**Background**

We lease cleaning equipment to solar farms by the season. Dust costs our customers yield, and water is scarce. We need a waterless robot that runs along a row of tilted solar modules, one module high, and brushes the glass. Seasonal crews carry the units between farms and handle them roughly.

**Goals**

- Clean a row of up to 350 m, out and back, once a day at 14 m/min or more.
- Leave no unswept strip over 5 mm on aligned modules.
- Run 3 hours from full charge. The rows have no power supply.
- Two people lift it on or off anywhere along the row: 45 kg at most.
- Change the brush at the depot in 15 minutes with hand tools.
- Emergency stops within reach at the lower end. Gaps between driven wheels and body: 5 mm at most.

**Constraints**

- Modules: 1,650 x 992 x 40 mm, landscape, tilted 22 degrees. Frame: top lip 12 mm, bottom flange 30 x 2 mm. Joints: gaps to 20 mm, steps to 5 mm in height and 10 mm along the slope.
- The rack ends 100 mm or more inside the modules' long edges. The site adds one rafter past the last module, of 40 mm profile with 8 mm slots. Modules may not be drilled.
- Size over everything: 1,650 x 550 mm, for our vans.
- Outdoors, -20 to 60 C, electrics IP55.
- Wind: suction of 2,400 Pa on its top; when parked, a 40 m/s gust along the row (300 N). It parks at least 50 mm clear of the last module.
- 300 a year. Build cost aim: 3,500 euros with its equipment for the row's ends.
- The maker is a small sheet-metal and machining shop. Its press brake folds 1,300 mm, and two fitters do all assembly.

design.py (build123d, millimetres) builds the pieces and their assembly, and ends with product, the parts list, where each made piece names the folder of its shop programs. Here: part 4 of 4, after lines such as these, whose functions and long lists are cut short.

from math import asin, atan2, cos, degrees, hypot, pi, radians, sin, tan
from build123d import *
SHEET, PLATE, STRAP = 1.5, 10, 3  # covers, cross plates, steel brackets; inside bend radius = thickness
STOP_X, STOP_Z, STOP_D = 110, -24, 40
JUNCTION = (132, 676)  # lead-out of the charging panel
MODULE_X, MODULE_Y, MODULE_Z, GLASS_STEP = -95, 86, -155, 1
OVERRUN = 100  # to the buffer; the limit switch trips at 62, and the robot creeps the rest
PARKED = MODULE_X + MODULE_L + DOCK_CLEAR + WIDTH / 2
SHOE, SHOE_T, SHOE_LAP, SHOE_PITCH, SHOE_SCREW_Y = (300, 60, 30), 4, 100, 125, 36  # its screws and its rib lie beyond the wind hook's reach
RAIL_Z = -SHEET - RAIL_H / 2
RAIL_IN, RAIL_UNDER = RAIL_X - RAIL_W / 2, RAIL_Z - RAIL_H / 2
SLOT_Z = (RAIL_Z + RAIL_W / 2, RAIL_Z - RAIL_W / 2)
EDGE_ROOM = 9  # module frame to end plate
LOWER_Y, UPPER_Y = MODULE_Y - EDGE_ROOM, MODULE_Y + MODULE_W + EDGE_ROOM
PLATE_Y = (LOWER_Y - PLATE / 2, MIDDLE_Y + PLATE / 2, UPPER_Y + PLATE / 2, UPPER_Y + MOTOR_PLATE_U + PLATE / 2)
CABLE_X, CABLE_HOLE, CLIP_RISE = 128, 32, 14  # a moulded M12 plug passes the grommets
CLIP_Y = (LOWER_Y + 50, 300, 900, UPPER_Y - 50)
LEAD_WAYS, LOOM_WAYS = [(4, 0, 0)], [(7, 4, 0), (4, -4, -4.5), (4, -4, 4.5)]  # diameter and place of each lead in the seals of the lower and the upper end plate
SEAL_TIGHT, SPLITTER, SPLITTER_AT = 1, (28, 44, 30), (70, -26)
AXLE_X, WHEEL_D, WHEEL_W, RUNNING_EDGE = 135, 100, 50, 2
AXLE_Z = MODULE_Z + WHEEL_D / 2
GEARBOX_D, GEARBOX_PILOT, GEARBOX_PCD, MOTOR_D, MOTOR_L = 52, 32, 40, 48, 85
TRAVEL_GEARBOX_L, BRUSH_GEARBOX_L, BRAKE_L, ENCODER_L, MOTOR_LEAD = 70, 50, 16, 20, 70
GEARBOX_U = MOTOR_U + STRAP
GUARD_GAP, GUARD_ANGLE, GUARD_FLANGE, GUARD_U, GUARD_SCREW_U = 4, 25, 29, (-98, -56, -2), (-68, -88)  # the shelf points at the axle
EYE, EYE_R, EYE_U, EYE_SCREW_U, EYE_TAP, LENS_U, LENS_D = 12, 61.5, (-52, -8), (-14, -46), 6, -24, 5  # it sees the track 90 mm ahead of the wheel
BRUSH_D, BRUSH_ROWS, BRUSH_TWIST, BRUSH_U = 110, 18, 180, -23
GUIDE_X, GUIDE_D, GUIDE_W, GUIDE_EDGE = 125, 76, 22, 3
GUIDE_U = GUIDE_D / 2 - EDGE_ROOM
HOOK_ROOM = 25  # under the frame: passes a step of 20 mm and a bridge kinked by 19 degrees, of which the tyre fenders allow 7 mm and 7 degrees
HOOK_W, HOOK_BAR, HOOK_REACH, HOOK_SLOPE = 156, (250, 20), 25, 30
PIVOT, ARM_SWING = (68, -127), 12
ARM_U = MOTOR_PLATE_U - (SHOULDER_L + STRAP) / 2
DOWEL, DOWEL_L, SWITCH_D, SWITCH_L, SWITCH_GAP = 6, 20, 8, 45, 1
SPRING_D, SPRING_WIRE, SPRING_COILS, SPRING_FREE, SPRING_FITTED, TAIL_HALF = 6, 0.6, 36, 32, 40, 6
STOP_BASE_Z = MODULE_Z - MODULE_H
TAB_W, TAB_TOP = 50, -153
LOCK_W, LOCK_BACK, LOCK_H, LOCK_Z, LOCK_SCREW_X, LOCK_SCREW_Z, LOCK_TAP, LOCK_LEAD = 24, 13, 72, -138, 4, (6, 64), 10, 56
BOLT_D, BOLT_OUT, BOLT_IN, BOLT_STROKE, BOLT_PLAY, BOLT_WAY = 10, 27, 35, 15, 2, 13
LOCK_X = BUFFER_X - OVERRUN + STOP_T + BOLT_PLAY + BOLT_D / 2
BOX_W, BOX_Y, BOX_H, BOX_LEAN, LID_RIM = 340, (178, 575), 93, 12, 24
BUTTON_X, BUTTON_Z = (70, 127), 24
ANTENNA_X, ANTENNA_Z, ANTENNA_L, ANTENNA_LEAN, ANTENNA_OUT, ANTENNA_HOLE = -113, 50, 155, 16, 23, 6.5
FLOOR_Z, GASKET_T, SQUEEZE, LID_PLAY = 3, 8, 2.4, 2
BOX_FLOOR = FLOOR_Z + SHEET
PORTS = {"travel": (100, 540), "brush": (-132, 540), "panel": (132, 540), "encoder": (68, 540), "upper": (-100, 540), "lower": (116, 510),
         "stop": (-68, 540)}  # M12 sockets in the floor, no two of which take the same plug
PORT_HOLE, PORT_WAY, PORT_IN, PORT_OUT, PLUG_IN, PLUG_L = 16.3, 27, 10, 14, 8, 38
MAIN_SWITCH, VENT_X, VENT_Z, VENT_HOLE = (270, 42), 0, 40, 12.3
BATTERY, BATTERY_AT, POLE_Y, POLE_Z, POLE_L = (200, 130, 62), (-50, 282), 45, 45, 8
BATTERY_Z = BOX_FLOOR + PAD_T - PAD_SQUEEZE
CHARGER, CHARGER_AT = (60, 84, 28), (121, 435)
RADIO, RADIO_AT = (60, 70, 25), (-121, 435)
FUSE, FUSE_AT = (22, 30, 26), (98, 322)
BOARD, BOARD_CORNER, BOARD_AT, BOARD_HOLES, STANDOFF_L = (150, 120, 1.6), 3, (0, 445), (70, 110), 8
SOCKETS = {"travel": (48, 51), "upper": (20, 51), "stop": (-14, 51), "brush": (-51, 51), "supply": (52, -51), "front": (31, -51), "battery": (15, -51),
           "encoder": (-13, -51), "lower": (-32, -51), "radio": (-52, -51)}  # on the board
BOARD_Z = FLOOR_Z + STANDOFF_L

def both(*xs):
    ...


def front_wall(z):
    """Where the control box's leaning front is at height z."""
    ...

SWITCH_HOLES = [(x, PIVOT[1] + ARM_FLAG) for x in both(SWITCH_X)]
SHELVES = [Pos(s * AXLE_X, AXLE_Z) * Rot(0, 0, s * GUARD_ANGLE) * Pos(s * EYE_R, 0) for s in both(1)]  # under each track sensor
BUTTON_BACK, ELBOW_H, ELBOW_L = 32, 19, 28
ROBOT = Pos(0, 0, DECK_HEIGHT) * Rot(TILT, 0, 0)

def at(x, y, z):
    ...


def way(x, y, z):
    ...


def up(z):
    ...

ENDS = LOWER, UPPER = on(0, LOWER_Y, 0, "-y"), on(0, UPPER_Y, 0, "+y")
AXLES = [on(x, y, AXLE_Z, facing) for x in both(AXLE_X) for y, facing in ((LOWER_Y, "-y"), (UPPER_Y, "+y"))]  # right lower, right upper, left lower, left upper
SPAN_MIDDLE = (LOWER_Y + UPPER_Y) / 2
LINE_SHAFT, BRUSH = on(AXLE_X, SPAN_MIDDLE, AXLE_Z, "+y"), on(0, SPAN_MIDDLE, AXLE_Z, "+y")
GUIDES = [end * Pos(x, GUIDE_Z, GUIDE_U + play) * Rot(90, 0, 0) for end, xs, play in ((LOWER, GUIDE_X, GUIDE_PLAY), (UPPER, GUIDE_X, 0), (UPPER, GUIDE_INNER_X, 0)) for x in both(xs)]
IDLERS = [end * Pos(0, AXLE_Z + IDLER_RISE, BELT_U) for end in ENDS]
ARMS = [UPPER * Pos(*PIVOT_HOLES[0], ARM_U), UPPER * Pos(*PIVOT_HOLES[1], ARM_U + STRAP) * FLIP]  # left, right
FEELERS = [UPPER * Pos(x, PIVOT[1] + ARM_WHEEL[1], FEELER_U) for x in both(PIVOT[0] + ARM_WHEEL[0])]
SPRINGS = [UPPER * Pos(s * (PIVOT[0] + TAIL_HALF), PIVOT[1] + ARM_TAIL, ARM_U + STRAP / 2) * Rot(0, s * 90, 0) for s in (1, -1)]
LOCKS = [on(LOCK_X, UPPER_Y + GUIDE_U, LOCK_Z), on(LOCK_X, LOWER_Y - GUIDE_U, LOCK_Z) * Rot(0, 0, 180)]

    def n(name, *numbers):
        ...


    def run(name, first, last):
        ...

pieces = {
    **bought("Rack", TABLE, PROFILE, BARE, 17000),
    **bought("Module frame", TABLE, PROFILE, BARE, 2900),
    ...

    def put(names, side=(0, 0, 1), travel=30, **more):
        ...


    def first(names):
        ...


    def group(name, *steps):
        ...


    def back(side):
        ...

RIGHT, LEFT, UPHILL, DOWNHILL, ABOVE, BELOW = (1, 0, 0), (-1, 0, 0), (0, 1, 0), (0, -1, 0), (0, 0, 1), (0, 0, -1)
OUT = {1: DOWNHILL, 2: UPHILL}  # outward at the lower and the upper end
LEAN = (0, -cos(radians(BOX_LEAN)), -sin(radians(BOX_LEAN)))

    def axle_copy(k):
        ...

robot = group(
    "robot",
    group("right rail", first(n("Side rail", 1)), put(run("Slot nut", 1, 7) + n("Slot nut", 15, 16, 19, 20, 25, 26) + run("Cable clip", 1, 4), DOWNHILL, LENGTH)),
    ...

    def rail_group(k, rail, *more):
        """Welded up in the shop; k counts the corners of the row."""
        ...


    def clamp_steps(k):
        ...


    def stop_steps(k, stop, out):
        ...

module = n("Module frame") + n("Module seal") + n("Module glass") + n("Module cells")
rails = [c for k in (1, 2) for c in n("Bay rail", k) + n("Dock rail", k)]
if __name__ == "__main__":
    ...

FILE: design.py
    order = [first(n("Rack") + module), put(n("Slot nut", 27), UPHILL, 50), put(n("Slot nut", 28), DOWNHILL, 50),
             rail_group(1, n("Bay rail", 1)), rail_group(3, n("Bay rail", 2)), put(["@rail 1"], BELOW, 60), put(["@rail 3"], BELOW, 60), *clamp_steps(1), *clamp_steps(3),
             rail_group(2, n("Dock rail", 1), put(n("Keel", 1), BELOW)), rail_group(4, n("Dock rail", 2), put(n("Keel", 2), BELOW)),
             group("dock", first(n("Dock bar")), put(["@rail 2"], UPHILL), put(["@rail 4"], DOWNHILL)),
             put(["@dock"], RIGHT, SHOE[0]), *clamp_steps(2), *clamp_steps(4), put(n("Dock screw", 1, 2), ABOVE, 40),
             robot, put(["@robot"], LEFT, 540),
             *stop_steps(1, "Left end stop", LEFT), *stop_steps(2, "Right end stop", RIGHT), *stop_steps(3, "Lower left stop", LEFT), *stop_steps(4, "Lower right stop", RIGHT)]

    # ------------------------------------------------------------ what moves, and what is joined
    def turning(k):
        return (axle_copy(k) + n("Wheel hub", k) + n("Running tyre", k) + (n("Pulley", k) if k < 3 else n("Plain pulley", k - 2))
                + [c for name in ("Axle bearing inner ring", "Spacer", "Key", "Axle circlip") for c in n(name, 2 * k - 1, 2 * k)])

    def within(step):
        return [c for inner in step["steps"] for c in within(inner)] if "group" in step else [c for c in step["put"] if c[0] != "@"]

    GUIDE_NAMES = ("lower right guide wheel", "lower left guide wheel", "upper left guide wheel", "upper right guide wheel", "inner left guide wheel", "inner right guide wheel")
    SIDES, END_NAMES, BOLTS = ("left", "right"), ("lower", "upper"), ("parking bolt", "lower parking bolt")
    moving = {
        "drive wheels": turning(1) + turning(2) + n("Line shaft") + n("Shaft sleeve", 1, 2) + run("Key", 9, 14) + run("Sleeve set screw", 1, 5)
        + n("Coupling hub", 1, 2) + n("Coupling set screw", 1, 2) + n("Coupling spider") + n("Steady bearing inner ring") + n("Travel motor shaft"),
        **{f"{end} left wheel": turning(k) for k, end in enumerate(END_NAMES, 3)},
        **{f"{end} idler": n("Idler pulley", k) + n("Pin bearing outer ring", 11 + 2 * k, 12 + 2 * k) for k, end in enumerate(END_NAMES, 1)},
        "brush": n("Brush core") + n("Brush bristles") + n("Brush motor shaft") + n("Universal joint") + n("Coupling set screw", 3) + n("Sleeve set screw", 6, 7)
        + [c for name in ("Brush journal", "Brush bearing inner ring", "Cradle screw", "Coil screw", "Joint key") for c in n(name, 1, 2)],
        **{name: n("Guide hub", k) + n("Guide tyre", k) + n("Pin bearing outer ring", 2 * k - 1, 2 * k) for k, name in enumerate(GUIDE_NAMES, 1)},
        **{f"{side} sensing arm": n("Sensing arm", k) + n("Arm bush", 2 * k - 1, 2 * k) + n("Shoulder screw", 2 + k) + n("Shoulder screw nut", k) for k, side in enumerate(SIDES, 1)},
        **{f"{side} sensing wheel": n("Sensing wheel", k) for k, side in enumerate(SIDES, 1)},
        **{name: n("Parking bolt", k) for k, name in enumerate(BOLTS, 1)},
    }
    chassis = [c for c in within(robot) if not any(c in body for body in moving.values())]

    def hinge(name, place, axis, carrier="chassis", **more):
        return {"name": name, "type": "hinge", "on": carrier, "moves": name, "at": list(place.position), "axis": way(*axis), **more}

    def pairs(firsts, seconds, how):
        return [[a, b, how] for a, b in zip(firsts, seconds)]

    def twice(names):
        return [c for c in names for _ in range(2)]

    axles = [c for k in range(1, 5) for c in axle_copy(k)]
    joins = [
        *pairs(run("Axle bearing outer ring", 1, 8), twice(run("Axle housing", 1, 4)), "press"), *pairs(run("Axle bearing inner ring", 1, 8), twice(axles), "press"),
        *pairs(run("Pin bearing outer ring", 1, 16), twice(run("Guide hub", 1, 6) + n("Idler pulley", 1, 2)), "press"),
        *pairs(run("Running tyre", 1, 4), run("Wheel hub", 1, 4), "overmould"), *pairs(run("Guide tyre", 1, 6), run("Guide hub", 1, 6), "overmould"),
        *pairs(run("Arm bush", 1, 4), twice(n("Sensing arm", 1, 2)), "press"), *pairs(run("Dowel", 1, 4) + n("Spring pin", 1, 2), n("Motor plate") * 6, "press"),
        *pairs(n("Lead grommet", 1, 2) + n("Loom grommet", 1, 2), twice(n("End plate", 1, 2)), "press"),
        # Self-clinching nuts, studs, pins and standoffs: the press makes the sheet flow into their undercuts, which are drawn as plain shanks
        *pairs(run("Tray nut", 1, 6), n("Lower tray") * 4 + n("Upper tray") * 2, "press"), *pairs(n("Post stud", 1, 2) + n("Lid pin", 1, 2), twice(n("Right box side") + n("Left box side")), "press"),
        *pairs(run("Carrier nut", 1, 12), n("Guide carrier", 1) * 6 + n("Guide carrier", 2) * 6, "press"), *pairs(run("Hook nut", 1, 6), n("Wind hook", 1, 1, 1, 2, 2, 2), "press"),
        *pairs(run("Bearing nut", 1, 4), twice(n("Bearing nut plate", 1, 2)), "press"),
        *pairs(run("Floor stud", 1, 10) + run("Standoff", 1, 6), n("Box tub") * 16, "press"),
        *pairs(n("Right box side") + n("Left box side"), n("Box tub") * 2, "weld"),  # TIG corner seams, across the gasket's land too, ground flush
        *pairs(run("Rail shoe", 1, 4), rails, "weld"), *pairs(n("Keel", 1, 2) + n("Dock bar") * 2, n("Dock rail", 1, 2) * 2, "weld"),  # MIG fillets, none on the running faces
        *pairs(run("Rivet nut", 1, 8), twice(rails), "crimp"),
        *pairs(run("Cable clip", 1, 8), twice(twice(n("Side rail", 1, 2))), "clamp"),
        *pairs(run("Solar cell", 1, 6), n("Charging panel") * 6, "glue"), ["Module cells-1", "Module glass-1", "glue"],  # laminated
        ["Module seal-1", "Module frame-1", "glue"],
        *[[tape, other, "glue"] for tape in run("Panel tape", 1, 3) for other in ("Deck cover-1", "Charging panel-1")],
        ["Lid gasket-1", "Box lid-1", "glue"], *pairs(n("Battery pad", 1, 2), n("Box tub") * 2, "glue"),  # self-adhesive
    ]

    # ------------------------------------------------------------ cables
    def cable(d, colour, *points):
        """Points are (x, y, z, direction) on the robot."""
        return {"d": d, "finish": f"{colour} rubber", "through": [["chassis", at(*p[:3]), way(*p[3])] for p in points]}

    def socket(name, side, dx=0):
        return BOARD_AT[0] + SOCKETS[name][0] + dx, BOARD_AT[1] + SOCKETS[name][1], BOARD_Z + BOARD[2], side

    def pigtail(d, colour, start, name, top=62):
        """From the board or a terminal over a bow and down into the back of that floor socket."""
        (sx, sy, sz, _), (x, y) = start, PORTS[name]
        return cable(d, colour, start, (sx, sy, max(sz + 2, top - 32), ABOVE), ((sx + x) / 2, (sy + y) / 2, top, (x - sx, y - sy, 0)), (x, y, FLOOR_Z + PORT_IN, BELOW))

    def from_plug(name, heading=UPHILL):
        """Out of that plug and round a drip loop."""
        (x, y), tail = PORTS[name], FLOOR_Z - PORT_OUT - PLUG_L
        return [(x, y, tail, BELOW), (x, y + 24 * heading[1], tail - 24, heading)]

    def laid(radius, *corners):
        """Straight from corner to corner, with bends of that radius."""
        points = [Vector(*corner) for corner in corners]
        ways = [(b - a).normalized() for a, b in zip(points, points[1:])]
        bends = [(*(p + w * (s * radius * tan(radians(a.get_angle(b)) / 2))), w) for p, a, b in zip(points[1:], ways, ways[1:]) for s, w in ((-1, a), (1, b))]
        return [(*points[0], ways[0]), *bends, (*points[-1], ways[-1])]

    def up_the_rail(name, dx, dz, plates=3):
        """From the plug under the deck, through the plates and a clip, into the upper housing."""
        side = 1 if PORTS[name][0] > 0 else -1
        through = [(side * (CABLE_X + dx), y + dy, RAIL_Z + dz, UPHILL) for y in PLATE_Y[1:1 + plates] for dy in (-PLATE, PLATE)]
        return [*from_plug(name), *through[:2], (side * (CLIP_X + dx), CLIP_Y[2], SLOT_Z[0] + dz, UPHILL), *through[2:]]

    def leg(d, e, toward, z, *corners):
        """From one end of the splitter on end plate e, round corners in that plate's frame."""
        start = (SPLITTER_AT[0] + toward * SPLITTER[1] / 2, z, LEG_U)
        return cable(d, "grey", *laid(4 * d, *[(ROBOT.inverse() * ENDS[e - 1] * Pos(*corner)).position for corner in (start, *corners)]))

    def track_leg(e, s):
        """Through the clip over the wheel, down behind the tyre and into the guard."""
        x, z, _ = (SHELVES[0] * Pos(0, SHEET + EYE / 2)).position
        u = sum(GUARD_SCREW_U) / 2
        return leg(3, e, s, SLOT_Z[0], (s * CLIP_X, SLOT_Z[0], LEG_U), (s * CLIP_X, SLOT_Z[0], u), (s * CLIP_X, z, u), (s * x, z, u), (s * x, z, EYE_U[0]))

    def lock_leg(e, s, dx, dz):
        x, z, tail = s * (CABLE_X + dx), RAIL_Z + dz, GUIDE_U + LOCK_BACK + 6
        return leg(4, e, s, z, (x, z, LEG_U), (x, z, tail + 18), (s * LOCK_X, LOCK_Z + LOCK_LEAD, tail + 18), (s * LOCK_X, LOCK_Z + LOCK_LEAD, tail))

    def limit_leg(k, dx, dz):
        x, z, tail = CABLE_X + dx, RAIL_Z + dz, ARM_U + STRAP + SWITCH_GAP + SWITCH_L
        return leg(4, 2, 1, z, (x, z, LEG_U), (x, z, tail + 24 + dz), (*SWITCH_HOLES[k], tail + 24 + dz), (*SWITCH_HOLES[k], tail))

    def top_of(size, place, dx, dy, side):
        return place[0] + dx, place[1] + dy, BOX_FLOOR + size[2], side

    def behind(x):
        return x, front_wall(BUTTON_Z) - BUTTON_BACK * LEAN[1], BUTTON_Z - BUTTON_BACK * LEAN[2], back(LEAN)

    def pole(sign, dz=0):
        return BATTERY_AT[0] + BATTERY[0] / 2 + POLE_L, BATTERY_AT[1] + sign * POLE_Y, BATTERY_Z + POLE_Z + dz, RIGHT

    def switch_terminal(dy, side):
        return BOX_W / 2 - BUTTON_BACK, MAIN_SWITCH[0] + dy, MAIN_SWITCH[1], side

    CLIP_X, LEG_U = RAIL_IN - CLIP_RISE, -22
    motor_way, lower_way, upper_way = (hole[1:] for hole in LOOM_WAYS)
    motor_lead, elbow_x, elbow_y = AXLE_Z + MOTOR_D / 2 + 5, STOP_X - ELBOW_L, BUTTON_BACK + ELBOW_H
    travel_lead, brush_lead = (UPPER_Y + GEARBOX_U + gearbox + MOTOR_LEAD for gearbox in (TRAVEL_GEARBOX_L, BRUSH_GEARBOX_L))
    encoder_lead = UPPER_Y + GEARBOX_U + TRAVEL_GEARBOX_L + MOTOR_L + BRAKE_L + ENCODER_L / 2
    # Rails:  25.6 V, 10 A fused: battery, fuse, main switch, board J1 (JST VH, 1.25 mm2). The charging panel feeds it through the charge controller (28.8 V, 1 A).
    #         Motor rail 25.6 V, 7.8 A at most: behind relay K1 (8 A at 30 V DC). It is precharged through 220 ohm before K1 closes, and read back, so a welded contact is seen.
    #         Four branches of 25.6 V, each on a time-lag fuse of 1.5 A: stop loop and brake 0.3 A, upper splitter 0.6 A, lower splitter 0.6 A, the battery's film 0.9 A.
    #         The branches of both splitters lie behind the sleep switch Q10: sensors and locks have no power while the robot is parked or the controller starts.
    #         Auxiliary 25.6 V, 0.1 A on a PTC of 1.1 A: converter, lamp and start button only, so that no fault of a branch stops controller and radio.
    #         5 V, 1 A: converter U1 (encoder, radio modem, gate driver U7 for brake, locks and film). 3.3 V, 0.1 A: regulator U2 (controller, clock).
    # Stop loop: both buttons in series, J6, 2 x 0.25. Opening it drops K1, shuts both bridges off by their DRVOFF pins, and cuts the brake's coil, all without the controller.
    # Travel motor, 2.2 A rated, 4.5 A limit: bridge U4, J2, 4 x 0.75 with its brake (0.2 A), which is fed by the stop loop and has a switch of its own. Encoder: J11, 4 x 0.25.
    # Brush motor, 1.6 A rated, 3.3 A limit: bridge U5, J3, 2 x 0.75. It has no brake.
    # Upper splitter, J4, 9 x 0.25: parking lock with its position switch, two track sensors, two limit switches. Lower splitter, J5, 7 x 0.25: the same without limit switches.
    # A lock takes 0.5 A while it is drawn. Without power its bolt is out; a finger pushes it up from below.
    # Track sensors: when a leading one has seen no track for 30 mm, more than a gap between modules, the robot brakes in 17 mm with 43 mm left, unless a limit switch has tripped.
    #         A broken lead reads as no track.
    # Battery, J8, 6 x 0.25: thermistor and film. Under 5 C the film warms the cells while the robot is docked and the panel gives power; the BMS lets charge in from 0 C.
    # Start button and fault lamp: J7. Radio modem: J9, then coax to the antenna.
    # J1 to J3 are JST VH, the others JST XH, no two with the same number of poles. Every lead to the chassis is a moulded cord that unplugs under the box and fits its own socket only.
    cables = [
        pigtail(5, "black", socket("travel", ABOVE), "travel"), pigtail(4, "black", socket("brush", ABOVE), "brush"),
        pigtail(4, "black", top_of(CHARGER, CHARGER_AT, 8, 32, ABOVE), "panel", 66), pigtail(3, "yellow", socket("stop", ABOVE), "stop"),
        *[pigtail(d, "grey", socket(name, ABOVE), name, top) for d, name, top in ((5, "upper", 72), (4, "lower", 70), (3, "encoder", 76))],
        cable(7, "black", *up_the_rail("travel", *motor_way), (AXLE_X, travel_lead - 42, -36, UPHILL), (AXLE_X, travel_lead, motor_lead, BELOW)),
        cable(4, "grey", *up_the_rail("encoder", *upper_way), (AXLE_X, encoder_lead - 40, -26, UPHILL), (AXLE_X, encoder_lead, motor_lead, BELOW)),
        cable(7, "black", *up_the_rail("brush", *motor_way), (-110, brush_lead - 25, -42, (0.7, 0.7, 0)), (-40, brush_lead, -36, RIGHT), (0, brush_lead, motor_lead, BELOW)),
        cable(6, "grey", *up_the_rail("upper", -4, 0, 1), (-SPLITTER_AT[0], UPPER_Y - SPLITTER[2], SPLITTER_AT[1], UPHILL)),
        cable(6, "grey", *from_plug("lower", DOWNHILL), (CLIP_X, CLIP_Y[1], SLOT_Z[0], DOWNHILL), (SPLITTER_AT[0], LOWER_Y + SPLITTER[2], SPLITTER_AT[1], DOWNHILL)),
        *[track_leg(e, s) for e in OUT for s in both(1)], lock_leg(1, 1, 0, 0), lock_leg(2, -1, *lower_way), limit_leg(0, *lower_way), limit_leg(1, *upper_way),
        cable(4, "yellow", *from_plug("stop", DOWNHILL), (-CLIP_X, CLIP_Y[1], SLOT_Z[0], DOWNHILL),
              *laid(14, (-CABLE_X, LOWER_Y + 30, RAIL_Z), (-CABLE_X, elbow_y, RAIL_Z), (-95, elbow_y, -44), (-50, elbow_y, STOP_Z - 2.5), (elbow_x, elbow_y, STOP_Z - 2.5))),
        cable(4, "yellow", *[(x, elbow_y, STOP_Z + 2.5, LEFT) for x in both(elbow_x)]),
        cable(6, "black", *from_plug("panel"), (JUNCTION[0], JUNCTION[1] - 15, -9, UPHILL)),
        cable(3, "red", pole(1), (82, 330, 54, RIGHT), top_of(FUSE, FUSE_AT, 0, 8, BELOW)),
        cable(3, "red", top_of(FUSE, FUSE_AT, 4, -10, ABOVE), (104, 297, 48, DOWNHILL), switch_terminal(5, RIGHT)),
        cable(3, "red", switch_terminal(-5, LEFT), (88, 292, 62, UPHILL), (62, 372, 58, (-0.4, 0.9, -0.2)), socket("supply", BELOW, -2)),
        cable(3, "black", pole(-1), (76, 262, 64, UPHILL), (70, 368, 66, (-0.3, 0.9, -0.2)), socket("supply", BELOW, 2)),
        cable(3, "red", top_of(CHARGER, CHARGER_AT, -8, -32, ABOVE), (112, 360, 70, (-0.2, -1, 0)), top_of(FUSE, FUSE_AT, -4, -10, BELOW)),
        cable(3, "black", pole(-1, -4), (94, 255, 68, (0.6, 0.7, 0.3)), (130, 370, 68, UPHILL), top_of(CHARGER, CHARGER_AT, 8, -32, BELOW)),
        cable(4, "grey", behind(BUTTON_X[0]), (66, 335, 30, UPHILL), (44, 376, 44, (-0.8, 0.6, 0)), socket("front", BELOW, -2)),
        cable(4, "grey", behind(BUTTON_X[1]), (76, 290, 22, UPHILL), (74, 345, 24, UPHILL), (50, 382, 36, (-0.8, 0.6, 0)), socket("front", BELOW, 2)),
        cable(4, "grey", (SOCKETS["battery"][0], BATTERY_AT[1] + BATTERY[1] / 2, BATTERY_Z + POLE_Z, UPHILL), socket("battery", BELOW)),
        cable(5, "grey", top_of(RADIO, RADIO_AT, 14, -24, ABOVE), (-80, 402, 58, (1, -0.3, 0)), socket("radio", BELOW)),
        cable(3, "black", top_of(RADIO, RADIO_AT, 0, 26, ABOVE), (-120, 500, 74, UPHILL), (ANTENNA_X, BOX_Y[1] - 10, ANTENNA_Z, UPHILL)),
    ]

    toes = [list((end * Pos(0, STOP_BASE_Z - HOOK_ROOM, -EDGE_ROOM - HOOK_REACH / 2)).position) for end in ENDS]
    drawn, dropped = dict.fromkeys(BOLTS, BOLT_STROKE), dict.fromkeys(BOLTS, 0)
    product = {
        "name": "Solar panel cleaning robot",
        "yearly": 300,
        "pieces": pieces,
        "bodies": {"table": n("Rack") + module + rails, "chassis": chassis, **moving},
        "joins": joins,
        "joints": [
            # The robot rests on its track by weight, and its wind hooks catch under the frame after 25 mm of lift, in the dock after 3. It runs a whole row, of which one module is drawn
            {"name": "travel", "type": "slide", "on": "table", "moves": "chassis", "at": at(0, SPAN_MIDDLE, MODULE_Z), "axis": [1, 0, 0], "range": [-OVERRUN, PARKED], "lifts_off": True,
             "after": drawn},
            *[{"name": name, "type": "slide", "on": "chassis", "moves": name, "at": list(place.position), "axis": way(*ABOVE), "range": [0, BOLT_STROKE]} for name, place in zip(BOLTS, LOCKS)],
            hinge("drive wheels", LINE_SHAFT, UPHILL), hinge("brush", BRUSH, UPHILL),
            *[hinge(f"{end} left wheel", place, UPHILL) for end, place in zip(END_NAMES, AXLES[2:])],
            *[hinge(f"{end} idler", place, UPHILL) for end, place in zip(END_NAMES, IDLERS)],
            *[hinge(name, place, ABOVE) for name, place in zip(GUIDE_NAMES, GUIDES)],
            *[hinge(f"{side} sensing arm", place, axis, range=[0, ARM_SWING]) for side, place, axis in zip(SIDES, ARMS, (UPHILL, DOWNHILL))],
            *[hinge(f"{side} sensing wheel", place, UPHILL, f"{side} sensing arm") for side, place in zip(SIDES, FEELERS)],
        ],
        "stops": [*[{"joint": "travel", "at": end, "between": [f"Guide tyre-{tyre}", f"Buffer-{k}"]} for k, (end, tyre) in enumerate(zip((-OVERRUN, PARKED) * 2, (3, 4, 2, 1)), 1)],
                  *[{"joint": name, "at": end, "between": [f"Parking bolt-{k}", f"Parking lock-{k}"]} for k, name in enumerate(BOLTS, 1) for end in (0, BOLT_STROKE)],
                  *[{"joint": f"{side} sensing arm", "at": angle, "between": [f"Sensing arm-{k}", f"Dowel-{k}"]} for k, side in enumerate(SIDES, 1) for angle in (0, ARM_SWING)]],
        "couples": [
            # The wheels roll on the standing frame, in degrees for each mm. The lower guide wheels run clear of it, and the sensing wheels touch only at the ramps.
            {"follows": "drive wheels", "drive": "travel", "between": ["Running tyre-2", "Module frame-1"], "friction": True, "ratio": degrees(2 / WHEEL_D)},
            *[{"follows": f"{end} left wheel", "drive": "drive wheels", "between": [f"Plain pulley-{k}", f"Pulley-{k}"], "belt": f"Timing belt-{k}"} for k, end in enumerate(END_NAMES, 1)],
            *[{"follows": f"{end} idler", "drive": "drive wheels", "between": [f"Idler pulley-{k}", f"Pulley-{k}"], "belt": f"Timing belt-{k}"} for k, end in enumerate(END_NAMES, 1)],
            *[{"follows": GUIDE_NAMES[k - 1], "drive": "travel", "between": [f"Guide tyre-{k}", track], "friction": True, "ratio": -degrees(2 / GUIDE_D)}
              for k, track in enumerate(n("Bay rail") + n("Module frame") * 3, 3)],
        ],
        "followers": [{"joint": f"{side} sensing arm", "between": [f"Sensing wheel-{k}", f"{side.title()} end stop-1"], "toward": -1} for k, side in enumerate(SIDES, 1)],
        "springs": [{"copy": f"Arm spring-{k}", "from": [f"{side} sensing arm", list(place.position)], "to": ["chassis", list((place * up(SPRING_FITTED)).position)]}
                    for k, (side, place) in enumerate(zip(SIDES, SPRINGS), 1)],
        "bends": [["Brush bristles-1", other] for other in module + rails],  # the tips lie over by 4 mm on the glass
        "drives": [{"joint": "travel", "by": ["Travel motor-1", "Travel motor shaft-1"], "rated": 106, "peak": 215, "speed": 262, "brake": True},  # 5.3 N m at 2.2 A and 10.8 at 4.5 A; 50 rpm on wheels of 100 mm
                   {"joint": "brush", "by": ["Brush motor-1", "Brush motor shaft-1"], "rated": 0.8, "peak": 1.6, "speed": 1800},
                   *[{"joint": name, "by": [f"Parking lock-{k}", f"Parking bolt-{k}"], "rated": 5, "peak": 5, "speed": 100} for k, name in enumerate(BOLTS, 1)]],
        "tools": [{"on": "Brush bristles-1", "at": at(0, SPAN_MIDDLE, AXLE_Z - BRUSH_D / 2), "payload_kg": 0}],
        "cables": cables,
        "order": order,
        "show": [{"move": drawn, "seconds": 0.2}, {"move": {"travel": PARKED, "brush": -3600}, "seconds": 7.1, "steady": True},
                 {"move": dropped, "seconds": 0.5}, {"move": drawn, "seconds": 0.5},
                 {"move": {"travel": -OVERRUN, "brush": 0}, "seconds": 7.5, "steady": True}, {"move": {"travel": 0, **dropped}, "seconds": 0.5}],
        "spec": {"grams": 33000 + 26000, "volts": 25.6, "watts": 67, "run_hours": 3, "ip": 55, "use": "outdoor", "celsius": [-20, 60], "ambient": 60,
                 # A suction of 2400 Pa on the deck, less the weight, on each hook; a gust of 40 m/s along the row on either tab of the dock
                 "loads": [*[{"on": f"Wind hook-{k}", "newtons": 520, "way": way(*BELOW), "at": toe} for k, toe in enumerate(toes, 1)],
                           *[{"on": stop, "newtons": 300, "way": LEFT, "at": at(PARKED + LOCK_X - BOLT_D / 2 - BOLT_PLAY, y, TAB_TOP - 5)}
                             for stop, y in (("Right end stop-1", UPPER_Y + GUIDE_U), ("Lower right stop-1", LOWER_Y - GUIDE_U))]]},
    }
